**Hand-over after the customer visit: ring main unit for network substations**

The customer is a distribution utility renewing small indoor substations. It wants a 24 kV, 50 Hz gas insulated ring main unit with three ways: a load switch for each of two ring cables and, between them, a circuit breaker for the transformer. We expect 2,000 a year. Works cost should stay below 5,500 euros.

**Ratings.** Busbars 630 A, rings 400 A, transformer way 200 A. 50 kV for a minute, 125 kV impulse. 16 kA for 1 s, 40 kA peak.

**Room.** At most 1,350 wide, 800 deep and 1,300 mm high, because it goes in through existing doors. At most 300 kg.

**Cables.** They rise from a trench and end in connectors for EN 50181 outer cone type B. These need 95 mm between phases and 600 mm from floor to connector axis. Each ring way takes the customer's 96 x 48 mm fault indicator (cut-out 92 x 45).

**Operation.** Every way can be closed, open or earthed by hand, with no more than 250 N on the lever. The breaker must also close and open remotely from the 24 V station battery, fused at 6 A, within 8 s. Fault protection must trip it with that battery dead.

**Safety.** No way may be closed and earthed at once. A cable compartment opens only while its way is earthed. An internal arc must not vent towards the operator.

**Life.** Indoors, -25 to 40 °C, 30 years without refilling. The customer's country does not restrict the insulating gas. Another unit may be joined on the left later.

**Our side.** We are an ordinary switchgear works with machining, assembly, sheet metal, painting, welding and a high-voltage test bay. The usual subcontractors cover foundry work, plastics, rubber, insulation, forgings, springs, electronics, heat treatment and plating.

The designer's answer:

**What the width does to the insulation**

Nine poles have to stand side by side. In air, 125 kV impulse asks for about 220 mm of clearance, so nine 16 mm rods with eight gaps need 9 x 16 + 8 x 220 = 1,904 mm, before any clearance to the side walls. The limit is 1,350. The live parts therefore go into SF6, which the customer's country allows, with phases 107 mm apart and ways 397 mm apart.

The charge is 0.23 bar gauge at 20 °C. At -25 °C that is 1.243 x 248/293 = 1.05 bar absolute, still above atmosphere. A warm tank may reach about 0.39 bar.

**One tank or three**

Three tanks could be swapped singly. They would need four more end walls, and twelve more bushings to carry three busbars across two joints. The cost aim rules that out, so all ways share one tank, 1,170 x 294 x 730 mm, in stainless 304.

At 0.39 bar a plain wall, clamped over its 725 mm height, reaches 200 MPa at 7.2 mm thickness. Front and rear would then weigh 53 kg more than they do now, and the unit, without its stiffeners, would come to about 320 kg. I add four folded stiffeners instead, with four stays tying front to rear. On the front the widest free strip is now 258 mm: in 2.5 mm sheet, 0.039 x 258²/12 over 2.5²/6 gives 208 MPa hot, close to the 210 MPa proof stress of 304. Floor and lid have no stiffeners; over their 289 mm the same sum gives 261 MPa, which passes it.

The sheet for front, lid and floor is therefore 4 mm thick, for 15 kg more. That brings the front to 208 x (2.5/4)² = 81 MPa, and floor and lid to 261 x (2.5/4)² = 102 MPa. On the rear wall no free strip is wider than 206 mm; there 2.5 mm is enough, at 132 MPa. A pressure test must confirm it.

Front, lid and floor are one folded sheet, which saves two long seams.

**One rod for closed, open and earthed**

Vacuum interrupters would suit the breaker, but each needs a separate isolating gap and earthing switch. I use upright copper rods instead, three to a carrier. Down they enter the busbar contacts, up the earthing contacts. One rod cannot be in both.

Travel is 130 mm. Open, a switch has about 51 mm to the busbar contact and 43 mm to the earthing contact. The same six-finger tulip in CuCr1Zr serves all eighteen places.

A switch's 16 mm rod has 201 mm², so 400 A is 2.0 A/mm². At 16 kA for 1 s it carries 80 A/mm² and warms by roughly 32 K. The breaker's rod has an 8 mm bore, which leaves 151 mm², and warms by roughly 57 K. Its 6 mm vent hole, in the current's path only while earthed, leaves about 100 mm² at that spot.

In the switches, a piston on the rod blows gas along the contact tip. In the breaker, the arc moves to a ring fed through a coil, whose field spins it. Hot gas leaves through the hollow rod.

The busbars are 30 x 10 mm copper, 88 mm apart. At 40 kA peak the force is about 3.15 N/mm. Over a 397 mm span, across the 30 mm width and at a bolt hole, that gives 44 MPa.

**Springs that take the speed out of the operator's hands**

Each way has an upper spindle for earthing and a lower one for closing. A crank compresses two nested springs to dead centre, after which they throw a cam. A floating lever adds both cams' strokes and turns the main shaft, which moves the carrier. Sectors on the two cranks have radii of 65 and 69 mm on centres 128 mm apart. They overlap by 6 mm, so one spindle bars the other.

A switch spring peaks at about 1.9 kN on a 28 mm arm, or 54 N m. The middle of the lever's grip is 280 mm out: 193 N.

The breaker's closing spring also has to stretch an opening spring, so it is stronger: 2.67 kN x 30.7 mm = 82 N m. A lever straight on that spindle would need 293 N, which is too much. The lever therefore turns 160° and drives the spindle through a crank pin in a slotted arm, at no more than 0.59 of its own speed. That leaves 48 N m, or 173 N.

**Remote control and a trip that needs no battery**

A bought 24 V, 80 W gear motor gives 30 N m at 10 rpm. An 18:36 gear pair doubles this to 60 N m on the lever spindle, at 30° a second: 160° takes 5.3 s. The motor draws 80/24 = 3.3 A. The ring ways stay manual, which saves two drives.

The breaker's cam is driven through a pawl that a latch holds in, and the latch rests on a hook. A red button or a striker pulls the hook away and the opening spring opens the contacts. Three current sensors round the bushings feed a self-powered relay, whose capacitor fires the striker.

**Doors, arc and the way out for gas**

A lock finger, worked by the main shaft, stands in a fork on each door until that way is earthed. A scored stainless foil closes a 130 mm opening in the tank floor. It should tear at about 1.8 bar, an estimate to be tested. At that pressure the rear wall's sum gives 132 x 1.8/0.39 = 609 MPa, far past the proof stress, so the tank will bulge. Whether its seams and stays hold until the foil tears must be worked out before release; if they don't, the score must be deeper or the walls stiffer. A sheet shield across the cabinet keeps the gas out of the cable boxes, and the rear is open below the tank.

**Cables and the next unit**

Nine epoxy bushings with type B cones sit 703 mm above the floor. Three inner-cone bushings on the left end wait for a neighbour, each filled by a silicone plug.

**Processes for 2,000 a year**

Most sheet and plate parts are different from one another, so I have them laser-cut and folded instead of paying for dozens of dies. Blanking dies pay for repeated copper parts such as the pole straps, 18,000 a year. The switching cams, cranks and latch parts are 450 HB wear steel, cut and then reamed. Spindles are turned from 42CrMo4, hardened and ground.

Bushings are cast round their conductors, because air left beside a conductor would discharge. Insulating parts with many ribs or sockets are moulded. The cabinet's panels are 1.5 and 2 mm steel, powder coated; feet, posts and partitions are galvanised sheet.

**Bought parts**

Relay, voltage and fault indicators, gas gauge, fill valve, motor, striker, dampers, micro switches, bushes, O-rings, contact bands and fasteners are catalogue items.

**Order of assembly**

1. Weld the tank with its rear open.
2. Fit foil and bushings from outside, then shafts, pole groups and busbars from behind.
3. Weld on the rear wall. The stays' tongues pass through it and are welded from outside.
4. Fit the earthing contacts, earth bar and fill valve on the lid.
5. Mount mechanisms and motor drive, and lay the wiring.
6. Add cable box, side panels, feet and top panels.
7. Fit fascia, covers and doors.

**Check against the brief**

- Size: met, 1,222 x 716 x 1,150 mm over side cover, foot and bolt heads, within 1,350 x 800 x 1,300.
- Mass: to be weighed. The estimate is 284 kg, which is only 16 kg under the limit.
- Connectors: met, 107 mm between phases and 703 mm high, where 95 and 600 are needed.
- Fault indicators: met, both 92 x 45 cut-outs are there.
- Lever force: met by calculation, 193 N at worst from the springs. Friction of 0.2 on the 8, 6 and 5 mm radii of bush, pin and trunnion adds 0.2 x 1.9 kN x 19/280 = 26 N, which makes 219 N of the 250 allowed.
- Remote operation: met by calculation, 5.3 s and 3.3 A, but missed for closing straight after a fault trip or the red button: the motor must first turn the drive back, which makes 10.7 s. The control board must turn the drive back by itself after every trip, not only on an order to open; closing then takes 5.3 s again. Only an order in the first 10.7 - 8 = 2.7 s after a trip would still come late. That miss stays open: the customer must say whether such an order may take up to 10.7 s, or the drive must become faster. Still to be worked out are a lead to the board from the switch that signals the breaker closed, and a circuit that finishes turning the drive back before it obeys an order to close, and never turns it back during a closing stroke. The motor's starting current on the 6 A fuse is to be tested.
- Trip with a dead battery: provided for, to be tested.
- Closed and earthed at once: met. Door locking: met for opening a door, but missed once it is off: nothing then stops its way from being taken off earth. Each way needs a sprung catch that bars its earthing spindle while the door is off; its path up to the spindle has to be worked out.
- Voltage, load and fault ratings: to be tested. The breaker's open gap is the smallest between contacts, about 41 mm; the front busbar stands 40 mm from the tank wall.
- Internal arc: not shown. The tank's strength at 1.8 bar is to be worked out first, then the unit tested. It needs free space behind the unit.
- Temperature range: gas pressure met by calculation; the rest to be tested.
- Thirty years without refilling: to be tested.
- Joining on the left: provided for, to be tested. The neighbour needs matching ports on its right side, which this unit itself does not have.
- Cost: not costed; parts and hours must be priced against the 5,500 euros before release. The single tank, manual ring ways, shared contacts and laser-cut parts serve it.

I accept two weak spots. The welded tank cannot be opened for repair. SF6 is a strong greenhouse gas and closes some other markets to this unit.

The model that follows still has a control board that turns the drive back only when ordered, and no door catches. I will not release it until the changed board and the catches are in, the tank's strength at 1.8 bar is worked out and the cost is priced.

design.py (build123d, millimetres) builds the pieces and their assembly, and ends with product, the parts list, where each made piece names the folder of its shop programs. Its other words: bodies: what moves as one, the first standing still; joins: how the copies of a body hold; joints: a tree, each at 0 in the pose drawn; stops: copies that meet at the end of a range; loops: pins that close a linkage; couples: gears, screws, belts and cables; followers: pushed along until they touch; springs: their two ends; cables: drawn only; order: each copy with the way it comes from, and how far; show: about six seconds of the product at work; stands: false if it is held, hung or bolted down; mounted: what a wall, door or bench holds; part_of: the larger machine; yearly: how many are made in a year; spec: the ratings, loads, sizes and flows of such a product; drives: what moves each axis; harnesses: wires and cables with their ends, holds and runs, cut to length; fills: oil, gas, sand, potting or vacuum in a vessel, not drawn. Part 1 of 6:

FILE: design.py
"""Gas insulated ring main unit, 24 kV: load switch, motor-driven breaker, load switch."""

from contextlib import contextmanager
from functools import cache
from math import acos, atan2, copysign, cos, degrees, dist, pi, radians, sin, tan

from build123d import *


# ---------------------------------------------------------------- sizes: cabinet
HALF, DEPTH, HEIGHT = 593, 648, 1142
SHEET, THIN = 2, 1.5  # every bend has an inside radius of one thickness
BOX_TOP, FASCIA_Y, HEAD_Y, KNEE_Y, KNEE_Z = 788, 270, 368, 434, 1040
FASCIA_Z, FACE_Y = 791, FASCIA_Y - THIN
WAY_PITCH, PHASE_PITCH = 397, 107
WAYS = {"left switch": -WAY_PITCH, "breaker": 0, "right switch": WAY_PITCH}
PHASES = (-PHASE_PITCH, 0, PHASE_PITCH)
SEAM, JAMB = 222, 560  # between two cable boxes; edge of a side panel's front flange
DIMPLE, DIMPLE_TOP = 3, {6: 12, 8: 16}  # the flat top, by the screw
INNER = HALF - SHEET - DIMPLE  # what the side panels screw to
FOOT_HALF, FOOT_OUT, FOOT_HIGH, FOOT_T = 587, 62, 42, 2.5
FOOT_BOLT_X, FOOT_BOLT_Z = (581, 233, 204), 27  # corner post, outer partition, inner partition
BEAM_BOLT_X, BEAM_BOLT_Z = (551, 241, 193), 776
TOP_BOLT_X, TOP_BOLT_Y = (567, 239, 204), (40, 250)
POST_BOLT_Y, POST_BOLT_Z = 17, (25, 394, 748)
POST_MID = BOX_TOP / 2  # posts and partitions are alike top and bottom
FOOT_SQUARES = (-551, -395, -238, -214, -72, 72, 197, 222, 395, 551)
ANCHOR = (567, -44)
DOOR_DEEP, DOOR_Z, DOOR_TOP = 22, 46, 763
DOOR_WIDE, DOOR_BOLT = {"Switch door": 345, "Breaker door": 442}, {"Switch door": 108, "Breaker door": 146}
SWITCH_DOOR_X, DOOR_BOLT_Y = 395.5, -10
TONGUE_X, DOOR_LIFT = 100, 55  # a door leaves upwards and forwards at this slope
HANDLE_WIDE, HANDLE_Z, HANDLE_BOLT = 292, 509, 137
TANK_SCREWS = [(418, 1023), (587, 1023), (330, 850)]  # (y, z) on the side panels, as are the next
TANK_FEET = [(376, 261), (589, 261)]
FLOOR_SCREWS, HEAD_SCREW, DUCT_SCREW, BOND_BOLT = [(61, 13), (370, 13)], (299, 1129), (412, 1057), (282, 858)
GROMMETS, GROMMET_HOLE = [(344, 1080), (379, 1058)], 32
FASCIA_BOLTS = [(s * 583, z) for s in (-1, 1) for z in (888, 1049)]  # (x, z)
FASCIA_STAY = (-234, 831)
DUCT_BOLTS = [(x, 307) for x in (-577, -233, 180, 577)]  # (x, y)
CABLE_Y, CLEAT_Z, CLEAT_DEEP, CLEAT_BOLT, BRACKET_BOLT = 165, 200, 30, 36, 135
SHIELD_X, SHIELD_Y, SHIELD_BOLT_Z, SHIELD_STUD_Y = (-540, -170, 170, 540), 347.5, 266, 365
BRACKET_T, STRAP_KNEE, STRAP_STUD_Z, LUG_Z = 3, 283, 309, (238, 263)  # earthing of the cables' screens
CABLE_HOLE, LEAD_HOLE, LEAD_SLOT, LEAD_AT = 60, 20, 10, (-130, 328)  # in the floor; in each top panel
SIDE_COVER = [(339, 320), (339, 512), (388, 559), (595, 559), (644, 512), (644, 320)]
SIDE_COVER_DEEP, COUPLING_T, COUPLING_PIN, COUPLING_STUD = 30, 4, 40, (4, 24)
COUPLING_TOP, COVER_PINS = (297, 575), [(585, 301), (619.5, 558.5)]

# ---------------------------------------------------------------- sizes: fascia, as (x, z)
EARTH_Z, CLOSE_Z = 1020, 892
SPINDLE_X, BREAKER_X = 126, 155  # from the middle of a way
LEVER_AT = (164, 856)
WINDOW_X, LABEL_Z, LABEL_SCREW = -26, 827, 60
LABELS = [(-WAY_PITCH + WINDOW_X, LABEL_Z), (-76, LABEL_Z), (WAY_PITCH + WINDOW_X, LABEL_Z)]
ROW_Z, LAMP_PLATE_SCREW, LAMP_SCREW = 1106, 64.5, 31
LAMP_PLATES = [(-WAY_PITCH - 79.5, ROW_Z), (40.5, ROW_Z), (WAY_PITCH - 79.5, ROW_Z)]
FAULT_INDICATORS = [(s * WAY_PITCH + 43, ROW_Z) for s in (-1, 1)]
RELAY_AT, GAUGE_AT, BUTTON_AT, SPY_AT = (-128, 1072), (536, ROW_Z), (-4, 1022), (-20, 1061)
GAUGE_SCREWS = [(30 * cos(radians(a)), 30 * sin(radians(a))) for a in (90, 210, 330)]
RATING_AT, RATING_T, RATING_RIVETS = (-463, 1005), 0.5, [(-55, 3), (55, 3)]
SMALL_PLUGS = [(s * WAY_PITCH + x, z) for s in (-1, 1) for x, z in ((103, 1056), (57, 880))]
COVER_X, COVER_Z, COVER_Y = (49, 225), (794, 1074), 164
COVER_BOLTS = [(x, z) for x in (COVER_X[0] - 9, COVER_X[1] + 9) for z in (810, 1043)]
LARGE_PLUGS, SELECTOR_AT = [(71, 993), (201, 1012), (75, 895)], (195, 918)
FLAP_PIVOT, HASP_SCREWS = (-32, 7), [(-8, -39), (8, -39)]  # below the socket and out of the panel

# ---------------------------------------------------------------- sizes: tank and poles
TANK_Y, TANK_Z, WALL, END_WALL = (350, 644), (280, 1010), 2.5, 3
TANK_SHEET = 4  # front, lid and floor, which are one folded sheet
TANK_HALF, POLE_Y = INNER - END_WALL, sum(TANK_Y) / 2
PORT_PLATE, INSERT_T, BOSS_HIGH, APRON_Z = (320, 106, 12), 5, 9, (254, 324)
BUSHING_Z, BUS_Z, BUS_PITCH, BUS_WIDE, BUS_T = 703, 372, 88, 30, 10
BUS_Y = [POLE_Y + k * BUS_PITCH for k in (1, 0, -1)]
FLANGE_D, FLANGE_T, DOME_FLANGE, PORT_D, CLAMP_T, CLAMP_STUD = 84, 12, 6, 61, 3, 36
STRAP_BOLT, BUS_BOLT = 90, 142  # behind the wall that carries the bushing
CONDUCTOR_D, PAD_END, PAD_LONG, KEY_D, KEY_WIDE = 22, 13, 28, 20, 6
SCREEN_D, SCREEN_T, SCREEN_Z, TAP_Z, TAP_D, TAP_LONG, COLLAR_D = 52, 1, (-6, 29), 21, 7, 10.5, 70
EARTH_WIDE, EARTH_T, BAR_EDGE, BAR_BEND = 30, 5, 2, 1.5  # the last in thicknesses, to the centre line
GASKET_T, DISC_T, RELIEF_RING_T, SCORE_D, SCORE_ARC = 2, 0.4, 5, 126, 330
FRONT_RIBS, REAR_RIBS, RIB_WIDE, RIB_DEEP = (482, 800), (520, 770), 60, 40
STAY_X, STAY_T, STAY_FORK, STAY_TONGUE = 210, 3, RIB_WIDE + 2, 18
DECK_TOP, DECK_T, DECK_BOLTS, DECK_BOLT_Y = FRONT_RIBS[0] - RIB_WIDE / 2, 10, (-135, -45, 45, 135), 366
CAP_HIGH, CAP_RIM, POLE_TOP, BORE = 15, 3, 691, 54
ROD_D, STROKE, WIPE, TULIP_HIGH, PIN_LONG, HUB, HUB_D = 16, 65, 18, 38, 36, 16, 13
TULIP_Z, TULIP_STEM = DECK_TOP + CAP_HIGH, DECK_T + CAP_HIGH
TIP_Z = TULIP_Z + TULIP_HIGH - WIPE + 2 * STROKE
SHAFT_X, SHAFT_Z, SHAFT_D, SHAFT_SQUARE, SHAFT_SWING = -90, 912, 20, 14, 35
CARRIER_Z, ARM = SHAFT_Z + STROKE, STROKE / sin(radians(SHAFT_SWING))
EARTH_TULIP_Z = CARRIER_Z + HUB / 2 + PIN_LONG - WIPE + TULIP_HIGH
EARTH_BAR_Z, EARTH_STUD_Z = EARTH_TULIP_Z + TULIP_STEM, 1023
HOUSING_Y, ARM_Y, YOKE_Y = (338, 405), (409, 446), 448
RELIEF_D, RELIEF_CIRCLE, RELIEF_INSERT, FILL_Y, DRYER_Z, DRYER_STUD = 130, 160, 196, 370, 590, 60
RAIL_Y, RAIL_STUD, CAGE_T = 395, 170, 1
SHELL_T, SHELL_WIDE, CHAMBER, LINER_T, LINER_HIGH, LINER_DROP = 5, 322, (69, 67), 1, 40, 27
SHELL_SCREWS = [(x, z) for x in (-153, -PHASE_PITCH / 2, PHASE_PITCH / 2, 153) for z in (-85, 85)]

# ---------------------------------------------------------------- sizes: mechanisms
PLATE_T, BACK_PLATE_Y, FRONT_PLATE_Y = 4, 341, 284  # each layer is named by its rear face
LEVER_Y, CAM_Y, CRANK_Y, SPRING_Y, CAM_T, CRANK_T = 336.6, 331.3, 326, 302, 5, 6
PILLAR_Y, POST_HOLE = BACK_PLATE_Y - PLATE_T, 10
TOGGLE, ANCHOR_GAP = 45, 135  # from the spindle to the toggle pin, and to the spring's anchor
CLOSING_EXTRA = 25  # the breaker's closing spring is anchored so much further off
SEAT, ROD_SEAT = 10, 12  # from the eye of a sleeve, and of a rod, to the spring
EYE_D, EYE_END, GUIDE_D = 35, 11, 11
THROW, CAM_SWING = 90, 35
FREE_RUN = THROW - CAM_SWING
CAM_ARM, STOP_R, STOP_ANGLE, LINK_AT = 42, 42, 60, 27
EARTH_SECTOR, CLOSE_SECTOR = 65, 69  # the two interlock sectors overlap by 6
HALF_STROKE = CAM_ARM * sin(radians(CAM_SWING / 2))
CAM_RISE = CAM_ARM * cos(radians(CAM_SWING / 2))
SHAFT_CRANK = HALF_STROKE / sin(radians(SHAFT_SWING))
LOCK_X, LOCK_Z, LOCK_CRANK, LOCK_FINGER, FINGER_T = -PHASE_PITCH / 2, 749, 60, 70, 5
LOCK_Y, LOCK_LEGS, LOCK_STUDS, LOCK_ROD, LOCK_BRACKET_T = (-13, 322), (5, 314.8), (50, 246), 10, 3
PAWL_PIVOT, PAWL_STOP, PAWL_RIM, PAWL_SWING = (60, 245), (60, 265), 66, 6  # radius and angle from the spindle
OPENING_PIN, OPENING_ANCHOR, OPENING_Y = (45, 2.5), (250, 1036), 304.5
DAMPER_ANCHOR, DAMPER_POST, DAMPER_EAR, DAMPER_LONG = (-85, 956), 20, 4, 24
LATCH_PIVOT, LATCH_Z, LATCH_SWING, LATCH_SPRING = (79, 862), 962, 17, [(60, 967), (80, 1012)]
LATCH_BUSH = CAM_T + 0.6
LATCH_LIFT = 1  # unloaded, the latch rises so far over the hook's ledge
CATCH_PIVOT, CATCH_STOP, CATCH_SWING, CATCH_GAP = (78, 880), (78, 900), 12, 1
HOOK_PIVOT, HOOK_SWING, HOOK_FACE, BUTTON_TRAVEL, STRIKER_Y = (331, 992), 7, 290, 3, 298  # pivot as (y, z)
BLOCK_X, BLOCK_T, BLOCK_SCREWS, STRIKER_SCREWS = -15, 12, (981, 1003), (954, 976)
MOTOR_PLATE_Y, MOTOR_PLATE_T, MOTOR_PILLARS = 235, 6, [(205, 915), (100, 1003), (70, 815)]
MOTOR_FACE, LEVER_HOUSING, BEARING_SEAT = MOTOR_PLATE_Y - MOTOR_PLATE_T, 28, 20
MODULE, BACKLASH, WHEEL_TEETH, PINION_TEETH, GEAR_Y, GEAR_WIDE = 1.5, 0.05, 36, 18, 258, 14
PINION_AT = (LEVER_AT[0] - MODULE * (WHEEL_TEETH + PINION_TEETH) / 2, LEVER_AT[1])
MOTOR_SCREWS = [(-52, -20), (-52, 20), (0, -23), (0, 23)]
LEVER_THROW, DRIVE_CRANK_Y, SLOTTED_ARM_Y = 160, 264, 276
BOARD_AT, BOARD_SIZE, BOARD_T, BOARD_HOLES = (143, 955), (70, 80), 1.6, [(x, z) for x in (-30, 30) for z in (-35, 35)]
SQUARE, REAR_JOURNAL, FRONT_JOURNAL, REAR_BUSH, FRONT_BUSH = 12, 11.95, 15.95, 16, 20
TIGHT = 0.03  # what a press fit has in its sizes
SWITCH_T, SWITCH_SCREWS, SWITCH_PRESS, SWITCH_TRAVEL = 6.4, [(-4.75, -10), (4.75, -10)], 1, 1.6
LIMIT_R, LIMIT_ANGLE, LIMIT_LEADS, LIMIT_HOLE = 28, 100, (205, 871), 12
FLAP_FEELER, FEELER_SCREWS = (LEVER_AT[0], LEVER_AT[1] - 14), (829, 819)  # the switch under the breaker's closing flap
EARTH_SCREW, BOND_BOSS, LUG_T = (-106, 956), (560, 808), 0.8

UP, DOWN, FRONT, BACK, LEFT, RIGHT = (0, 0, 1), (0, 0, -1), (0, -1, 0), (0, 1, 0), (-1, 0, 0), (1, 0, 0)
CUT = Mode.SUBTRACT
CLEAR = {3: 3.4, 4: 4.5, 5: 5.5, 6: 6.6, 8: 9, 10: 11}
CLINCH, CLINCH_HIGH, CLINCH_POST, TAPPING_HOLE = {4: 5.4, 6: 8.7}, 4, 4.2, 2.3
PITCH = {2: 0.4, 3: 0.5, 4: 0.7, 6: 1, 8: 1.25, 10: 1.5, 12: 1.75}
CORE = {2: 1.6, 3: 2.5, 4: 3.3, 6: 5, 8: 6.8, 10: 8.5, 12: 10.2}


# ---------------------------------------------------------------- places
def polar(r, angle, about=(0, 0)):
    return about[0] + r * cos(radians(angle)), about[1] + r * sin(radians(angle))


def heading(a, b):
    return degrees(atan2(b[1] - a[1], b[0] - a[0]))


def around(centres, offsets):
    return [(x + u, y + v) for x, y in centres for u, v in offsets]


def pair(x, y=0):
    return [(-x, y), (x, y)]


def seat(x, y, z, way=UP, turn=0):
    """A place whose z axis points the given way."""
    return Plane((x, y, z), (0, 1, 0) if way[0] else (1, 0, 0), way).location * Rot(0, 0, turn)


def front(point, y, turn=0):
    """A place at (x, z) that faces the operator."""
    return seat(point[0], y, point[1], FRONT, turn)


def side(hand, point, x=HALF, turn=0):
    """A place at (y, z) that faces out of the left (-1) or right (1) side."""
    return seat(hand * x, *point, (hand, 0, 0), turn)


def lifted(places, by):
    return [p * Pos(0, 0, by) for p in places]


def behind(places, grip):
    """The places on the far side of what a bolt passes through."""
    return [p * Pos(0, 0, -grip) * Rot(180, 0, 0) for p in places]


def aimed(a, b, y, start=0):
    """A place in a mechanism layer whose z axis runs from a to b."""
    way = polar(1, heading(a, b))
    return Plane((a[0], y, a[1]), BACK, (way[0], 0, way[1])).location * Pos(0, 0, start)


def spindle_x(breaker):
    return BREAKER_X if breaker else SPINDLE_X


def anchors(breaker):
    """The trunnions of the earthing spring and of the closing spring."""
    x = spindle_x(breaker) - ANCHOR_GAP
    return [(x, EARTH_Z), (x - CLOSING_EXTRA * breaker, CLOSE_Z)]


def pillars(breaker):
    """Two cam stops; the breaker has a third for its opening spring."""
    x = spindle_x(breaker)
    return [polar(STOP_R, STOP_ANGLE, (x, EARTH_Z)), polar(STOP_R, -STOP_ANGLE, (x, CLOSE_Z))] + [OPENING_ANCHOR] * breaker


def mounts(breaker):
    return [(-105, 975), (-105, 878), (15, 826), (spindle_x(breaker) + 42, 956)]


def switch_seats(axis, reach, first, swing):
    """Nose and turn of the two micro switches that a cam presses at the ends of its swing."""
    return [(polar(reach - SWITCH_PRESS, angle, axis), angle + 90) for angle in (first, first - swing)]


def switch_screws(seats):
    return [polar(v, turn + 90, polar(u, turn, nose)) for nose, turn in seats for u, v in SWITCH_SCREWS]


def clamp_studs(pitch):
    return [(s * x, y) for s in (-1, 1) for x in (pitch / 2, pitch + CLAMP_STUD) for y in (-CLAMP_STUD, CLAMP_STUD)]


def link_ends(breaker):
    return polar(SHAFT_CRANK, 90 + SHAFT_SWING, SHAFT_AT), (spindle_x(breaker) - HALF_STROKE, CLOSE_Z + CAM_RISE + LINK_AT)


SHAFT_AT, CLOSING_AT = (SHAFT_X, SHAFT_Z), (BREAKER_X, CLOSE_Z)
POLES = [x + p for x in WAYS.values() for p in PHASES]
RELIEF_STUDS = [polar(RELIEF_CIRCLE / 2, 22.5 + 45 * k) for k in range(8)]
TOGGLE_FITTED, CLOSING_FITTED = [dist(polar(TOGGLE, THROW / 2), (ANCHOR_GAP + extra, 0)) - SEAT - ROD_SEAT for extra in (0, CLOSING_EXTRA)]
OPENING_HOOKS, LATCH_HOOK = (6.55, 9.55), 2.15  # from a pin's middle to the wire of the hook round it
OPENING_FITTED = dist(polar(*OPENING_PIN, CLOSING_AT), OPENING_ANCHOR) + sum(OPENING_HOOKS)
DRIVE_LINE = heading(CLOSING_AT, LEVER_AT)
DRIVE_CRANK = dist(CLOSING_AT, LEVER_AT) * sin(radians(THROW / 2)) / sin(radians((LEVER_THROW - THROW) / 2))
DRIVE_PIN = polar(DRIVE_CRANK, DRIVE_LINE + LEVER_THROW / 2, LEVER_AT)
SLOT_LINE, SLOT_ENDS = heading(CLOSING_AT, DRIVE_PIN), (dist(CLOSING_AT, DRIVE_PIN), dist(CLOSING_AT, LEVER_AT) + DRIVE_CRANK)
LOCK_LINE, LOCK_REACH = heading(SHAFT_AT, (LOCK_X, LOCK_Z)), dist(SHAFT_AT, (LOCK_X, LOCK_Z))
LOCK_PIN = polar(LOCK_CRANK, LOCK_LINE + SHAFT_SWING, SHAFT_AT)
AUX_SWITCHES = switch_seats(SHAFT_AT, LOCK_CRANK + 4, LOCK_LINE + SHAFT_SWING, 2 * SHAFT_SWING)
LIMIT_SWITCHES = switch_seats(LEVER_AT, LIMIT_R, LIMIT_ANGLE, LEVER_THROW)
EARTH_SWITCH = switch_seats((BREAKER_X, EARTH_Z), FRONT_JOURNAL / 2, 0, THROW)[0]
LATCH_STOP = polar(11.5, 180 + LATCH_SWING, polar(55, 90 + LATCH_SWING, LATCH_PIVOT))
WINDOWS = [(x + WINDOW_X, SHAFT_Z) for x in WAYS.values()]
SWITCH_SOCKETS = [(s * WAY_PITCH + SPINDLE_X, z) for s in (-1, 1) for z in (EARTH_Z, CLOSE_Z)]
BREAKER_SOCKETS = [(BREAKER_X, EARTH_Z), LEVER_AT]
COUPLING_STUDS = around([COUPLING_TOP], [(COUPLING_STUD[0], s * COUPLING_STUD[1]) for s in (-1, 1)] + [(36, -22)])
COUPLING_STUDS += around(TANK_FEET, pair(*COUPLING_STUD[::-1]))
PLATE_PINS = [polar(COUPLING_PIN, 0, COUPLING_TOP), polar(COUPLING_PIN, 90, TANK_FEET[0])]


# ---------------------------------------------------------------- features, used inside BuildPart
def block(x, y, z, mode=Mode.ADD):
    """A box between two values on each axis."""
    with Locations((min(x), min(y), min(z))):
        Box(*(abs(b - a) for a, b in (x, y, z)), align=Align.MIN, mode=mode)


def raised(sketch, z0, z1, on=Plane.XY, mode=Mode.ADD, draft=0):
    """A sketch extruded from z0 to z1 above a plane."""
    extrude(on.offset(z0) * sketch, abs(z1 - z0), dir=on.z_dir * (1 if z1 > z0 else -1), taper=draft, mode=mode)


def rounds(d, z0, z1, at=((0, 0),), on=Plane.XY, mode=Mode.ADD):
    with Locations(*(on.location * Pos(x, y, (z0 + z1) / 2) for x, y in at)):
        Cylinder(d / 2, abs(z1 - z0), mode=mode)


def holes(d, z0, z1, at=((0, 0),), on=Plane.XY):
    rounds(d, z0, z1, at, on, CUT)


def core_end(d, mouth, end):
    """The core hole of a blind thread goes two pitches deeper."""
    return end + copysign(2 * PITCH[d], end - mouth)


def tapped(d, mouth, end, at=((0, 0),), on=Plane.XY):
    holes(d, mouth, end, at, on)
    holes(CORE[d], end, core_end(d, mouth, end), at, on)


def turned(*profile, mode=Mode.ADD):
    """A closed profile of (diameter, z) or (diameter, z, radius), revolved about z."""
    revolve(Plane.XZ * outline([(d / 2, *rest) for d, *rest in profile]), Axis.Z, mode=mode)


def recess(d, z0, z1, outer=40):
    """A square groove, down to the diameter d."""
    turned((d, z0), (outer, z0), (outer, z1), (d, z1), mode=CUT)


def bent_bar(wide, t, across, corners):
    """Round-edged flat bar, bent the flat way along a centre line."""
    with BuildLine(mode=Mode.PRIVATE) as path:
        FilletPolyline(*corners, radius=BAR_BEND * t)
    sweep(Plane(corners[0], across, Vector(corners[1]) - corners[0]) * centred(wide, t, BAR_EDGE), path.wire())


def flange(a, b, t, straight, angle=90, on=Plane.XY, wider=0):
    """Folds a sheet that lies from 0 to t above a plane, beyond the left of a to b. Gives the flange's own plane."""
    start, end = on.from_local_coords(a), on.from_local_coords(b)
    edge, wide = Plane(start, end - start, on.z_dir), dist(a, b)
    axis = Axis(edge.from_local_coords((0, 0, 2 * t if angle > 0 else -t)), edge.x_dir * (1 if angle > 0 else -1))
    revolve(edge * (Plane.XZ * oblong((0, wide), (0, t))), axis, abs(angle))
    origin = axis.position + (start - axis.position).rotate(Axis((0, 0, 0), axis.direction), abs(angle))
    leg = Plane(origin, edge.x_dir, edge.z_dir.rotate(Axis((0, 0, 0), axis.direction), abs(angle)))
    raised(oblong((-wider, wide + wider), (0, straight)), 0, t, leg)
    return leg


def dimples(screw, at):
    """Embossed seats that sink screw heads into a side panel."""
    for base, mode in ((SHEET, Mode.ADD), (0, CUT)):
        with Locations(*((x, y, base + DIMPLE / 2) for x, y in at)):
            Cone(DIMPLE_TOP[screw] / 2 + DIMPLE, DIMPLE_TOP[screw] / 2, DIMPLE, mode=mode)
    holes(CLEAR[screw], 0, SHEET + DIMPLE, at)


def hexagon(flats, z0, z1):
    """A hexagon with its corners chamfered at both ends."""
    corner, edge = flats * 1.16, flats * 0.05
    raised(outline([polar(flats / 2 / cos(pi / 6), 60 * k) for k in range(6)]), z0, z1)
    for z, way in ((z0, 1), (z1, -1)):
        turned((flats - 0.1, z), (corner, z), (corner, z + way * edge), mode=CUT)


def spanner_flats(across, z0, z1):
    for s in (-1, 1):
        block((-across, across), (s * across / 2, s * across), (z0, z1), CUT)


def seats(d, t, at=((0, 0),)):
    """Reamed holes that grip a dowel or a bush."""
    holes(d - TIGHT, 0, t, at)


def square_hole(t, flats=SQUARE):
    raised(centred(flats, flats), 0, t, mode=CUT)


def squared(flats, z0, z1):
    """Four flats milled on a shaft."""
    raised(centred(40, 40) - centred(flats, flats), z0, z1, mode=CUT)


# ---------------------------------------------------------------- sketches
def outline(points, r=0):
    """A polygon with all corners rounded by r; a third number rounds that corner alone."""
    corners = [p[:2] for p in points]
    area = sum(a[0] * b[1] - b[0] * a[1] for a, b in zip(corners, corners[1:] + corners[:1]))
    with BuildSketch() as s:
        Polygon(*(corners if area > 0 else corners[::-1]), align=None)
        if r:
            fillet(s.vertices(), r)
        for x, y, radius in (p for p in points if len(p) > 2):
            fillet(s.vertices().sort_by_distance((x, y, 0))[0], radius)
    return s.sketch


def oblong(x, y, r=0):
    return outline([(x[0], y[0]), (x[1], y[0]), (x[1], y[1]), (x[0], y[1])], r)


def centred(wide, high, r=0, at=(0, 0)):
    return oblong((at[0] - wide / 2, at[0] + wide / 2), (at[1] - high / 2, at[1] + high / 2), r)


def disc(d, at=(0, 0)):
    with BuildSketch() as s, Locations(at):
        Circle(d / 2)
    return s.sketch


def bar(a, ra, b, rb):
    """Two round ends and the tangents between them."""
    way, lean = heading(a, b), degrees(acos((ra - rb) / dist(a, b)))
    with BuildSketch() as s:
        add(outline([polar(ra, way - lean, a), polar(rb, way - lean, b), polar(rb, way + lean, b), polar(ra, way + lean, a)]))
        for centre, r in ((a, ra), (b, rb)):
            with Locations(centre):
                Circle(r)
    return s.sketch


def sector(r, start, end, inner=0):
    with BuildSketch() as s:
        with BuildLine():
            CenterArc((0, 0), r, start, end - start)
            Polyline(polar(r, end), (0, 0), polar(r, start))
        make_face()
        if inner:
            Circle(inner, mode=CUT)
    return s.sketch


def arc_slot(r, start, end, pin, about=(0, 0)):
    """A slot in which a pin runs with 0.2 of play a side, and meets the ends at these angles."""
    short = degrees(0.2 / r)
    with BuildSketch() as s:
        with BuildLine(mode=Mode.PRIVATE):
            path = CenterArc(about, r, start + short, end - start - 2 * short)
        SlotArc(path, pin + 0.4)
    return s.sketch


def gear(teeth):
    """Involute spur teeth of 20 degrees, the first on +x."""
    pitch = MODULE * teeth / 2
    base, root, tip = pitch * cos(radians(20)), pitch - 1.25 * MODULE, pitch + MODULE
    involute = lambda r: tan(acos(base / r)) - acos(base / r)
    half = lambda r: degrees((pi * MODULE - 2 * BACKLASH) / 4 / pitch + involute(pitch) - involute(max(r, base)))
    radii = [max(base, root) + (tip - max(base, root)) * k / 4 for k in range(5)]
    with BuildSketch() as s:
        with BuildLine():
            for a in (360 * k / teeth for k in range(teeth)):
                for hand in (-1, 1):
                    Spline(*(polar(r, a + hand * half(r)) for r in radii))
                    if base > root:
                        Line(polar(root, a + hand * half(root)), polar(base, a + hand * half(root)))
                CenterArc((0, 0), tip, a - half(tip), 2 * half(tip))
                CenterArc((0, 0), root, a + half(root), 360 / teeth - 2 * half(root))
        make_face()
    return s.sketch


ALONG_X = Plane.YZ  # sketches in (y, z), heights along +x
ALONG_Y = Plane.ZX  # sketches in (z, x), heights along +y


# ================================================================ cabinet
def side_panel(extensible):
    """Drawn from inside: x runs rearwards, y up, z into the cabinet."""
    t, fold, shelf = SHEET, 2 * SHEET, BOX_TOP - 3 * SHEET
    edge, rear = FASCIA_Y + fold, DEPTH - fold
    head = [(FASCIA_Y, HEIGHT), (FASCIA_Y, 1118), (edge, 1118), (edge, 829), (FACE_Y - 0.5, 829), (FACE_Y - 0.5, shelf)]
    with BuildPart() as p:
        raised(outline([(fold, 0), (rear, 0), (rear, KNEE_Z), (KNEE_Y, KNEE_Z), (HEAD_Y, HEIGHT), *head, (fold, shelf)]), 0, t)
        flange((fold, 0), (fold, shelf), t, HALF - JAMB - fold)
        flange((fold + t, shelf), (FASCIA_Y - 5, shelf), t, 36)
        flange((edge, 832), (edge, 1115), t, 16)
        flange((rear, KNEE_Z), (rear, 0), t, 18)
        holes(CLEAR[6], 0, DEPTH, [(HALF - FOOT_BOLT_X[0], FOOT_BOLT_Z)[::-1]], ALONG_X)
        holes(CLINCH[6], FASCIA_Y, FASCIA_Y + t, [(z, HALF - x) for x, z in FASCIA_BOLTS if x > 0], ALONG_X)
        holes(CLINCH[6], shelf, BOX_TOP, [(HALF - TOP_BOLT_X[0], y) for y in TOP_BOLT_Y], ALONG_Y)
        holes(CLEAR[6], 0, t, [(POST_BOLT_Y, z) for z in POST_BOLT_Z])
        holes(CLINCH[6], 0, t, [BOND_BOLT])
        holes(GROMMET_HOLE, 0, t, GROMMETS)
        holes(4, 0, t, [DUCT_SCREW])
        holes(12, 0, t, [(480, 1023)])
        holes(8, 0, t, [(618, 1023), (277, 820), (277, 803), (308, 1081)])
        for opening in (centred(14, 12, 1, (308, 1107)), centred(7, 10, 1, (634, 1026)), centred(4, 16, 1, (308, 1080))):
            raised(opening, 0, t, mode=CUT)
        for z in (143, 244):
            raised(bar((321, z - 4), 3.5, (321, z + 4), 3.5), 0, t, mode=CUT)
        dimples(6, TANK_SCREWS + FLOOR_SCREWS + [HEAD_SCREW] + TANK_FEET * (not extensible))
        if extensible:
            dimples(8, TANK_FEET)
            raised(centred(2 * BUS_PITCH + 98, 98, 8, (POLE_Y, BUS_Z)), 0, t, mode=CUT)
            holes(CLEAR[8], 0, t, [COUPLING_TOP])
            holes(5, 0, t, COUPLING_STUDS)
            holes(6, 0, t, PLATE_PINS + COVER_PINS)
        else:
            mirror(about=Plane.XY, mode=Mode.REPLACE)
    return p.part


@cache
def make_left_side_panel():
    return side_panel(True)


@cache
def make_right_side_panel():
    return side_panel(False)


def both_ends(*points):
    """Holes of an upright that may be fitted either way up: (height, other) about its middle."""
    return list({(s * (z - POST_MID), v) for z, v in points for s in (-1, 1)})


@cache
def make_corner_post():
    t, high, out = SHEET, POST_MID - 5, HALF - SHEET
    with BuildPart() as p:
        raised(oblong((3 * t, 30), (-high, high)), 0, t)
        flange((3 * t, -high), (3 * t, high), t, 46)
        holes(CLINCH[6], 0, t, [h[::-1] for h in both_ends(*((z, POST_BOLT_Y) for z in POST_BOLT_Z))])
        holes(CLINCH[6], t, 2 * t, both_ends((FOOT_BOLT_Z, out - FOOT_BOLT_X[0]), (BEAM_BOLT_Z, out - BEAM_BOLT_X[0])), ALONG_X)
    return p.part


def partition(k):
    """The wall of a cable box; two stand back to back. k picks its row of bolts."""
    t, high = THIN, POST_MID - SHEET - 2 * THIN
    edge, rear = SHEET + 2 * t, SHIELD_Y - SHEET - 1
    with BuildPart() as p:
        raised(oblong((edge, rear), (-high, high)), 0, t)
        flange((edge, -high), (edge, high), t, 37)
        flange((edge + t, high), (rear, high), t, 25)
        flange((rear, -high), (edge + t, -high), t, 25)
        bolts = both_ends((FOOT_BOLT_Z, abs(FOOT_BOLT_X[k] - SEAM)), (BEAM_BOLT_Z, abs(BEAM_BOLT_X[k] - SEAM)))
        holes(CLINCH[6], SHEET, SHEET + t, bolts, ALONG_X)
        holes(CLINCH[6], -POST_MID, POST_MID, [(abs(TOP_BOLT_X[k] - SEAM), y) for y in TOP_BOLT_Y], ALONG_Y)
    return p.part


@cache
def make_outer_partition():
    return partition(1)


@cache
def make_inner_partition():
    return partition(2)


FLOOR_STUDS = [(s * x, y) for s in (-1, 1) for x in TOP_BOLT_X[1:] for y in TOP_BOLT_Y]


@cache
def make_floor_plate():
    t, half, sill = SHEET, INNER - 2 * SHEET, JAMB - 1
    with BuildPart() as p:
        raised(outline([(-sill, 2 * t), (sill, 2 * t), (sill, 8), (half, 8), (half, 390), (-half, 390), (-half, 8), (-sill, 8)]), 0, t)
        flange((sill, 2 * t), (-sill, 2 * t), t, FOOT_HIGH - 2 * t)
        flange((-half, 40), (-half, 390), t, 22)
        flange((half, 390), (half, 40), t, 22)
        holes(CLINCH[6], -HALF, HALF, FLOOR_SCREWS, ALONG_X)
        holes(CLEAR[6], 0, t, [(FOOT_BOLT_Z, s * x) for s in (-1, 1) for x in FOOT_BOLT_X[1:]], ALONG_Y)
        holes(6, 0, t, FLOOR_STUDS + [(x, SHIELD_STUD_Y) for x in SHIELD_X])
        holes(CABLE_HOLE, 0, t, [(x, CABLE_Y) for x in POLES])
    return p.part


SHIELD_BOLTS = [(x, SHIELD_BOLT_Z) for x in SHIELD_X]
BRACKET_BOLTS = around([(x, CLEAT_Z) for x in WAYS.values()], [(s * BRACKET_BOLT, z) for s in (-1, 1) for z in (-13, 13)])


@cache
def make_arc_shield():  # keeps the blast of the bursting disc out of the cable boxes
    t, half, low, top = SHEET, TANK_HALF - 2, 3 * SHEET, SHIELD_BOLT_Z + 12
    edge = [(half, low), (half, 30), (HALF - 3, 30), (HALF - 3, 243), (half, 243), (half, top)]
    with BuildPart() as p:
        raised(outline(edge + [(-x, z) for x, z in edge[::-1]]), 0, t)
        flange((570, low), (-570, low), t, 26, -90)
        holes(CLEAR[6], 0, t, SHIELD_BOLTS)
        holes(CLEAR[6], 0, low, [(SHIELD_Y - SHIELD_STUD_Y, x) for x in SHIELD_X], ALONG_Y)
        holes(CLINCH[6], 0, t, BRACKET_BOLTS)
    return p.part


@cache
def make_cable_bracket():
    t, half, deep = BRACKET_T, 154, SHIELD_Y - SHEET - CABLE_Y - CLEAT_DEEP
    with BuildPart() as p:
        raised(centred(2 * half, 50), 0, t)
        for s in (-1, 1):
            leg = flange((s * half, s * 25), (s * half, -s * 25), t, deep - 4 * t)
            flange((0, deep - 4 * t), (50, deep - 4 * t), t, 32, on=leg)
        holes(CLEAR[8], 0, t, around([(x, 0) for x in PHASES], pair(CLEAT_BOLT)))
        holes(CLEAR[6], deep - t, deep, pair(BRACKET_BOLT, 13) + pair(BRACKET_BOLT, -13))
    return p.part


STRAP_Y = CABLE_Y + CLEAT_DEEP + BRACKET_T
EARTH_STRAP = [(0, STRAP_Y + EARTH_T / 2, z) for z in (CLEAT_Z - 13, STRAP_KNEE)]
EARTH_STRAP += [(0, SHIELD_Y - EARTH_T / 2, z) for z in (STRAP_KNEE, STRAP_STUD_Z + 13)]


@cache
def make_earth_strap():  # takes the lugs of the cables' screens, and bonds the bracket to the tank
    with BuildPart() as p:
        bent_bar(EARTH_WIDE, EARTH_T, RIGHT, EARTH_STRAP)
        holes(CLEAR[8], 0, DEPTH, [(CLEAT_Z, 0)], ALONG_Y)
        holes(CLEAR[10], 0, DEPTH, [(z, 0) for z in (*LUG_Z, STRAP_STUD_Z)], ALONG_Y)
    return p.part


@cache
def make_foot():
    t, half = FOOT_T, FOOT_HALF
    edge = [(half, -2 * t), (half, 8 - FOOT_OUT), (half - 8, -FOOT_OUT)]
    with BuildPart() as p:
        raised(outline(edge + [(-x, y) for x, y in edge[::-1]]), 0, t)
        web = flange((-half, -2 * t), (half, -2 * t), t, FOOT_HIGH - 4 * t)
        flange((0, FOOT_HIGH - 4 * t), (2 * half, FOOT_HIGH - 4 * t), t, 9, on=web)
        holes(CLEAR[6], -t, 0, [(FOOT_BOLT_Z, s * x) for s in (-1, 1) for x in FOOT_BOLT_X], ALONG_Y)
        for x in FOOT_SQUARES:
            raised(centred(8, 8, 0, (17, x)), -t, 0, ALONG_Y, CUT)
        holes(10, 0, t, pair(*ANCHOR) + pair(570, -20))
        holes(6.5, 0, t, pair(580.5, -50) + [(-271, -50), (194, -50)])
    return p.part


def door_of(way):
    """A way's door, and the middle of that door."""
    return ("Breaker door", 0) if way == "breaker" else ("Switch door", SWITCH_DOOR_X * WAYS[way] / WAY_PITCH)


def bolt_rows(way, row):
    """The two uprights of a way, out of a row of three sizes."""
    return [-row[2], row[2]] if way == "breaker" else [x * WAYS[way] / WAY_PITCH for x in row[:2]]


def lead_slot():
    return oblong((-LEAD_SLOT / 2, LEAD_SLOT / 2), (0, 30))


def top_panel(way):
    """Roof of a cable box, with the beam and the two tabs that its door hangs on."""
    t, x0, rear = SHEET, WAYS[way], TANK_Y[0] - 2
    hand, (door, door_x) = x0 / WAY_PITCH, door_of(way)
    if hand:
        edge = [(SEAM + 0.25, 2 * t), (JAMB + 1, 2 * t), (JAMB + 1, 0), (HALF, 0), (HALF, FACE_Y - 1)]
        edge += [(TANK_HALF - 1, FACE_Y - 1), (TANK_HALF - 1, rear), (SEAM + 0.25, rear)]
        roof, beam = [(hand * x - x0, y) for x, y in edge], sorted(hand * x - x0 for x in (SEAM + 11, JAMB - 1))
    else:
        roof, beam = pair(SEAM - 0.25, 2 * t) + pair(SEAM - 0.25, rear)[::-1], (11 - SEAM, SEAM - 11)
    drop = BOX_TOP - DOOR_TOP - 2 * t
    with BuildPart() as p:
        raised(outline(roof), 0, t)
        face = flange((beam[1], 2 * t), (beam[0], 2 * t), t, drop, -90)
        for x in (door_x - x0 + s * DOOR_BOLT[door] for s in (-1, 1)):
            flange((beam[1] - x - 10, drop), (beam[1] - x + 10, drop), t, 15.8, on=face)
            holes(CLINCH[6], -30, -20, [(x, DOOR_BOLT_Y)])
        holes(CLEAR[6], 0, t, [(x - x0, y) for x in bolt_rows(way, TOP_BOLT_X) for y in TOP_BOLT_Y])
        holes(CLEAR[6], 0, t, [(BEAM_BOLT_Z - BOX_TOP + t, x - x0) for x in bolt_rows(way, BEAM_BOLT_X)], ALONG_Y)
        holes(6, 0, t, [(LOCK_X, y) for y in LOCK_STUDS])  # flush studs of the door lock
        raised(Pos(LEAD_AT) * (disc(LEAD_HOLE) + lead_slot()), 0, t, mode=CUT)
        raised(oblong((LOCK_X - 36, LOCK_X + 16), (LOCK_LEGS[1] - 5, rear + 9), 4), 0, t, mode=CUT)
    return p.part


@cache
def make_left_top_panel():
    return top_panel("left switch")


@cache
def make_middle_top_panel():
    return top_panel("breaker")


@cache
def make_right_top_panel():
    return top_panel("right switch")


def door(name):
    t, half, top = SHEET, DOOR_WIDE[name] / 2 - 2 * SHEET, DOOR_TOP - DOOR_Z - 2 * SHEET
    low, deep = 2 * t, DOOR_DEEP - 2 * t
    with BuildPart() as p:
        raised(oblong((-half, half), (low, top)), 0, t)
        flange((-half, low), (-half, top), t, deep - 0.3, -90, wider=2 * t)
        flange((half, top), (half, low), t, deep - 0.3, -90, wider=2 * t)
        flange((-half, top), (half, top), t, deep - 2.2, -90, wider=t - 0.5)
        sill = flange((half, low), (-half, low), t, deep - 2.2, -90, wider=t - 0.5)
        for x in (half - TONGUE_X, half + TONGUE_X):  # tongues that hook over the floor plate's sill
            raised(oblong((x - 20, x + 20), (0, deep - 1.5)), 0, t, sill)
            flange((x - 20, deep - 1.5), (x + 20, deep - 1.5), t, 16, DOOR_LIFT, sill)
        holes(CLEAR[6], top, top + 2 * t, [(t - DOOR_DEEP - DOOR_BOLT_Y, s * DOOR_BOLT[name]) for s in (-1, 1)], ALONG_Y)
        holes(CLINCH[6], 0, t, pair(HANDLE_BOLT, HANDLE_Z - DOOR_Z))
    return p.part


@cache
def make_switch_door():
    return door("Switch door")


@cache
def make_breaker_door():
    return door("Breaker door")


@cache
def make_door_handle():
    half = HANDLE_WIDE / 2
    with BuildPart() as p:
        raised(oblong((-half, half), (-12, 19)), 0, SHEET)
        holes(CLEAR[6], 0, SHEET, pair(HANDLE_BOLT))
        flange((-half, 19), (half, 19), SHEET, 40, 140)
    return p.part


@cache
def make_door_keeper():  # the lock's finger stands in its fork unless the way is earthed
    t, half, web = SHEET, 20, 7
    with BuildPart() as p:
        raised(oblong((-half, half), (2 * t, 22)), 0, t)
        leg = flange((half, 2 * t), (-half, 2 * t), t, web)
        flange((0, web), (2 * half, web), t, 16, -90, leg)
    return p.part


@cache
def make_side_cover():
    t, deep, relief = SHEET, SIDE_COVER_DEEP - 2 * SHEET, 1
    ears = {5: COVER_PINS[0], 3: COVER_PINS[1]}
    with BuildPart() as p:
        raised(outline(SIDE_COVER), 0, t)
        for k, corners in enumerate(zip(SIDE_COVER, SIDE_COVER[1:] + SIDE_COVER[:1])):
            a, b = (polar(s * relief, heading(*corners), corner) for s, corner in zip((1, -1), corners))
            wall = flange(a, b, t, deep, wider=relief + 0.5)
            if k in ears:
                x = dist(a, ears[k]) * cos(radians(heading(a, ears[k]) - heading(a, b)))
                raised(oblong((x - 13, x + 13), (deep - 2 * t, deep)), 0, t, wall, CUT)
                flange((x - 11, deep - 2 * t), (x + 11, deep - 2 * t), t, 22, -90, wall)
            if k == 1:
                holes(12, 0, t, [(44, 17)], wall)
                holes(5, 0, t, [(32, 6)], wall)
        holes(CLEAR[6], SIDE_COVER_DEEP - t, SIDE_COVER_DEEP, COVER_PINS)
    return p.part


def coupling_plate(long):
    with BuildPart() as p:
        raised(oblong((-15, long - 15), (-36, 36), 4), 0, COUPLING_T)
        holes(CLEAR[8], 0, COUPLING_T)
        holes(CLEAR[5], 0, COUPLING_T, [(COUPLING_STUD[0], s * COUPLING_STUD[1]) for s in (-1, 1)])
        if long > COUPLING_PIN:
            holes(CLEAR[6], 0, COUPLING_T, [(COUPLING_PIN, 0)])
            for y in (-22, 22):
                raised(bar((34, y), 2.75, (38, y), 2.75), 0, COUPLING_T, mode=CUT)
    return p.part


@cache
def make_coupling_plate():
    return coupling_plate(68)


@cache
def make_short_coupling_plate():
    return coupling_plate(33)


COUPLING_THREAD = (6, 0, 18)  # size, mouth and end


@cache
def make_coupling_pin():
    with BuildPart() as p:
        turned((0, 0), (19, 0), (19, 23), (15, 25), (0, 25))
        tapped(*COUPLING_THREAD)
    return p.part


# ================================================================ fascia and what it carries
@cache
def make_fascia():
    """x across, y is the height above the floor, z towards the operator."""
    t, half, low, top = THIN, HALF - 3, FASCIA_Z + 2 * THIN, HEIGHT - 2 * THIN
    lid, deep = INNER - 2 * t, 48
    with BuildPart() as p:
        raised(oblong((-half, half), (low, top)), 0, t)
        flange((565, low), (-565, low), t, 8, -90)
        roof = flange((-lid, top), (lid, top), t, deep, -90)
        flange((0, 14), (0, 42), t, 20, -90, roof)
        flange((2 * lid, 42), (2 * lid, 14), t, 20, -90, roof)
        holes(CLINCH[6], -HALF, HALF, [(HEAD_SCREW[1], FASCIA_Y - HEAD_SCREW[0])], ALONG_X)
        holes(CLINCH[6], top, HEIGHT, [(FASCIA_Y - y, x) for x, y in DUCT_BOLTS], ALONG_Y)
        openings = [centred(92, 45, 0, at) for at in FAULT_INDICATORS]  # IEC 61554 cut-out for 96 x 48
        openings += [centred(76, 38, 3, at) for at in LAMP_PLATES] + [centred(162, 121, 0, RELAY_AT)]
        for opening in openings + [oblong((54, 223), (COVER_Z[0] + 5, COVER_Z[1] - 5), 5)]:
            raised(opening, 0, t, mode=CUT)
        holes(50, 0, t, [GAUGE_AT])
        holes(22, 0, t, WINDOWS + [SPY_AT] + SMALL_PLUGS)
        holes(20, 0, t, SWITCH_SOCKETS)
        raised(centred(19.6, 31.6, 1, BUTTON_AT), 0, t, mode=CUT)
        holes(CLEAR[6], 0, t, FASCIA_BOLTS + [FASCIA_STAY])
        holes(CLINCH[6], 0, t, COVER_BOLTS)
        holes(CLINCH[4], 0, t, around(LABELS, pair(LABEL_SCREW)) + around(LAMP_PLATES, pair(LAMP_PLATE_SCREW)))
        holes(CLEAR[3], 0, t, around(SWITCH_SOCKETS, HASP_SCREWS) + [(-543, 957), (-442, 957), (388, 957), (541, 957)])
        holes(3.1, 0, t, around([RATING_AT], RATING_RIVETS))
        holes(TAPPING_HOLE, 0, t, around([GAUGE_AT], GAUGE_SCREWS))
    return p.part


@cache
def make_duct_cover():
    t, half = THIN, HALF - SHEET - 2 * THIN
    edge, fall = HEAD_Y - FASCIA_Y, heading((HEAD_Y, HEIGHT), (KNEE_Y, KNEE_Z))
    long = dist((HEAD_Y, HEIGHT), (KNEE_Y, KNEE_Z))
    with BuildPart() as p:
        raised(oblong((-HALF, HALF), (1, edge)), 0, t)
        slope = flange((-half, edge), (half, edge), t, long, fall)
        flange((0, 80), (0, 115), t, 11.5, -90, slope)
        flange((2 * half, 115), (2 * half, 80), t, 11.5, -90, slope)
        flange((4, long), (2 * half - 4, long), t, 27, -90 - fall, slope)
        holes(CLEAR[6], 0, t, [(x, y - FASCIA_Y) for x, y in DUCT_BOLTS])
        holes(2.7, -HALF, HALF, [(DUCT_SCREW[0] - FASCIA_Y, DUCT_SCREW[1] - HEIGHT)], ALONG_X)
    return p.part


@cache
def make_drive_cover():
    t, deep = THIN, FACE_Y - COVER_Y
    (x0, x1), (z0, z1) = [(a + 2 * t, b - 2 * t) for a, b in (COVER_X, COVER_Z)]
    with BuildPart() as p:
        raised(oblong((x0, x1), (z0, z1)), 0, t)
        for a, b in (((x0, z1), (x1, z1)), ((x1, z0), (x0, z0))):
            flange(a, b, t, deep - 2 * t - 0.3, -90, wider=2 * t)
        for a, b in (((x0, z0), (x0, z1)), ((x1, z1), (x1, z0))):
            wall = flange(a, b, t, deep - 4 * t, -90, wider=1)
            flange((-1, deep - 4 * t), (z1 - z0 + 1, deep - 4 * t), t, 15, on=wall)
        holes(CLEAR[6], -deep, 2 * t - deep, COVER_BOLTS)
        holes(32, 0, t, LARGE_PLUGS)
        holes(22.5, 0, t, [SELECTOR_AT])  # 22 mm hole
        holes(20, 0, t, BREAKER_SOCKETS)
        raised(bar(LEVER_AT, 3.5, FLAP_FEELER, 3.5), 0, t, mode=CUT)
        holes(4, 0, t, around(LARGE_PLUGS, [(0, 26)]) + [(57, 952), (217, 952)])
        holes(CLEAR[3], 0, t, around(BREAKER_SOCKETS, HASP_SCREWS))
    return p.part


@cache
def make_lamp_plate():
    with BuildPart() as p:
        raised(centred(139, 57, 1), 0, THIN)
        raised(centred(53, 31, 1), 0, THIN, mode=CUT)
        holes(CLEAR[4], 0, THIN, pair(LAMP_PLATE_SCREW))
        holes(TAPPING_HOLE, 0, THIN, pair(LAMP_SCREW))
    return p.part


@cache
def make_label_plate():
    with BuildPart() as p:
        raised(centred(133, 42, 1), 0, THIN)
        holes(CLEAR[4], 0, THIN, pair(LABEL_SCREW))
    return p.part


@cache
def make_rating_plate():
    with BuildPart() as p:
        raised(centred(122, 63, 1), 0, RATING_T)
        holes(3.1, 0, RATING_T, RATING_RIVETS)
    return p.part


FLAP_HIGH, FLAP_BORE, HASP_HALF, HASP_THREAD = 19, 2.9, 17, (3, 0, 8)

BUTTON_RIM, INDICATOR_HIGH, INDICATOR_HUB, INDICATOR_WEB = (23, 35), 45.5, 24, (35, 37)
SHAFT_NOSE = CRANK_T + INDICATOR_WEB[1]


def hood(wall):
    """The flap's hood, less a wall all round."""
    with BuildPart() as p:
        raised(centred(43 - 2 * wall, 28 - 2 * wall, 0.8), 0, FLAP_HIGH - wall, draft=1)
        raised(Pos(1.15 * wall, 0) * outline([(-9, FLAP_HIGH), (-19, FLAP_HIGH), (-19, 1)]), -22, 22, ALONG_X, CUT)
    return p.part


def tongue_prism(high):
    with BuildPart() as p:
        raised(oblong((-12, 12), (FLAP_PIVOT[0] - 4, -13)), 0, high, draft=1)
    return p.part


@cache
def make_socket_flap():
    """A hood over the spindle's end, on a tongue that hinges in the hasp."""
    y, z = FLAP_PIVOT
    with BuildPart() as p:
        add(tongue_prism(z + 3))
        raised(outline([(-12, 0), (-12, z + 3), (y, z + 3), (y, z - 3), (-18, z - 3), (-14, 0)]) + disc(6, FLAP_PIVOT), -13, 13, ALONG_X, Mode.INTERSECT)
        add(hood(0))
        add(hood(2), mode=CUT)
        for at in pair(5.4, -21.5):
            raised(centred(9, 13, 1, at), 0, z, mode=CUT, draft=1)
        block((-10, 10), (-24.5, -23), (z + 2, z + 3), CUT)
        holes(FLAP_BORE, -12, 12, [FLAP_PIVOT], ALONG_X)
    return p.part


def hasp_casting():
    """The ledge between its cheeks stops the open flap."""
    ledge = FLAP_PIVOT[0] - 3
    with BuildPart() as p:
        raised(outline([(-HASP_HALF, -43, 3), (HASP_HALF, -43, 3), (HASP_HALF, -18), (-HASP_HALF, -18)]), 0, FLAP_HIGH, draft=1)
        fillet(p.edges().group_by(Axis.Z)[-1].sort_by(Axis.Y)[:-1], 1.5)
        raised(outline([(-18, 12), (-18, FLAP_HIGH), (-33, FLAP_HIGH)]), -HASP_HALF, HASP_HALF, ALONG_X, CUT)
        raised(oblong((-12.2, 12.2), (ledge, 0), 0.5), 0, FLAP_HIGH, mode=CUT, draft=-1.4)
        raised(centred(9, 3.8, 1.5, (0, HASP_SCREWS[0][1])), 0, 14, mode=CUT, draft=2)
        for at in HASP_SCREWS:
            raised(disc(2.3, at), 0, 6.5, mode=CUT, draft=2.5)
    return p.part


@cache
def make_flap_hasp():
    with BuildPart() as p:
        add(hasp_casting())
        holes(3, -HASP_HALF, HASP_HALF, [FLAP_PIVOT], ALONG_X)
        tapped(*HASP_THREAD, HASP_SCREWS)
    return p.part


@cache
def make_trip_button():
    """Hollow, with a stem of two crossed ribs."""
    shoulder, tip = FASCIA_Y - (FRONT_PLATE_Y - PLATE_T) + BUTTON_TRAVEL, FASCIA_Y - HOOK_FACE
    with BuildPart() as p:
        raised(centred(19, 31, 1.5), 0, 17, draft=0.6)
        raised(centred(*BUTTON_RIM, 2), -2, 0)  # rim, shoulder and stem
        turned((0, tip), (5.8, tip), (6, shoulder), (9.8, shoulder), (10, -2), (0, -2))
        for at in pair(4.3, 7.3) + pair(4.3, -7.3):
            raised(centred(6, 12, 0.5, at), 15, tip, mode=CUT, draft=-0.6)
    return p.part


@cache
def make_position_indicator():
    """A sector on the main shaft with three raised mimic signs: earthed, open, closed."""
    top, r, (web, face) = INDICATOR_HIGH, WINDOW_X - SHAFT_X, INDICATOR_WEB
    signs = [[(-9, 1.5, -1.5, 1.5), (-1.5, 1.5, -9, 0)], [(-1.5, 1.5, -9, 0)], [(-1.5, 1.5, -9, 9)]]
    with BuildPart() as p:
        raised(Rot(0, 0, SHAFT_SWING) * centred(SHAFT_SQUARE + 4.6, SHAFT_SQUARE + 4.6, 4), web, DAMPER_LONG, draft=0.6)
        turned((10.2, web), (INDICATOR_HUB - 0.4, web), (INDICATOR_HUB, top - 2), (INDICATOR_HUB, top), (18.4, top), (18, face), (10.2, face))
        raised(sector(r + 12, -13, 2 * SHAFT_SWING + 13, 11), top - 2, top)
        for k, sign in enumerate(signs):
            for x0, x1, y0, y1 in sign:
                raised(Rot(0, 0, k * SHAFT_SWING) * oblong((r + x0, r + x1), (y0, y1)), top, top + 0.8)
        raised(Rot(0, 0, SHAFT_SWING) * centred(SHAFT_SQUARE, SHAFT_SQUARE, 1.5), web, DAMPER_LONG, mode=CUT, draft=-0.6)
    return p.part


# ================================================================ tank
@cache
def make_tank_shell():
    """Front wall, lid and floor in one sheet: x across, y is the height above the floor, z out of the front."""
    t, half, (low, top) = TANK_SHEET, TANK_HALF, TANK_Z
    deep, inside = TANK_Y[1] - TANK_Y[0] - 2 * t, TANK_Y[0] + t
    with BuildPart() as p:
        raised(oblong((-half, half), (low + 2 * t, top - 2 * t)), 0, t)
        flange((-half, top - 2 * t), (half, top - 2 * t), t, deep, -90)
        flange((half, low + 2 * t), (-half, low + 2 * t), t, deep, -90)
        for x in WAYS.values():
            raised(centred(*PORT_PLATE, (x, BUSHING_Z)), 0, t, mode=CUT)
            raised(Pos(inside - POLE_Y, x) * Rot(0, 0, 90) * centred(*PORT_PLATE), top - t, top, ALONG_Y, CUT)
        holes(36.2, 0, t, [(x + SHAFT_X, SHAFT_Z) for x in WAYS.values()])
        holes(16.2, top - t, top, [(inside - FILL_Y, GAUGE_AT[0])], ALONG_Y)
        holes(RELIEF_INSERT + 0.2, low, low + t, [(inside - POLE_Y, 0)], ALONG_Y)
    return p.part


@cache
def make_tank_rear_wall():
    with BuildPart() as p:
        raised(centred(2 * TANK_HALF, TANK_Z[1] - TANK_Z[0] - 2 * TANK_SHEET), 0, WALL)
        for z in (rib - sum(TANK_Z) / 2 + s * (STAY_FORK + STAY_TONGUE) / 2 for rib in REAR_RIBS for s in (-1, 1)):
            for at in pair(STAY_X, z):
                raised(centred(STAY_T + 0.4, STAY_TONGUE + 0.4, 0, at), 0, WALL, mode=CUT)
    return p.part
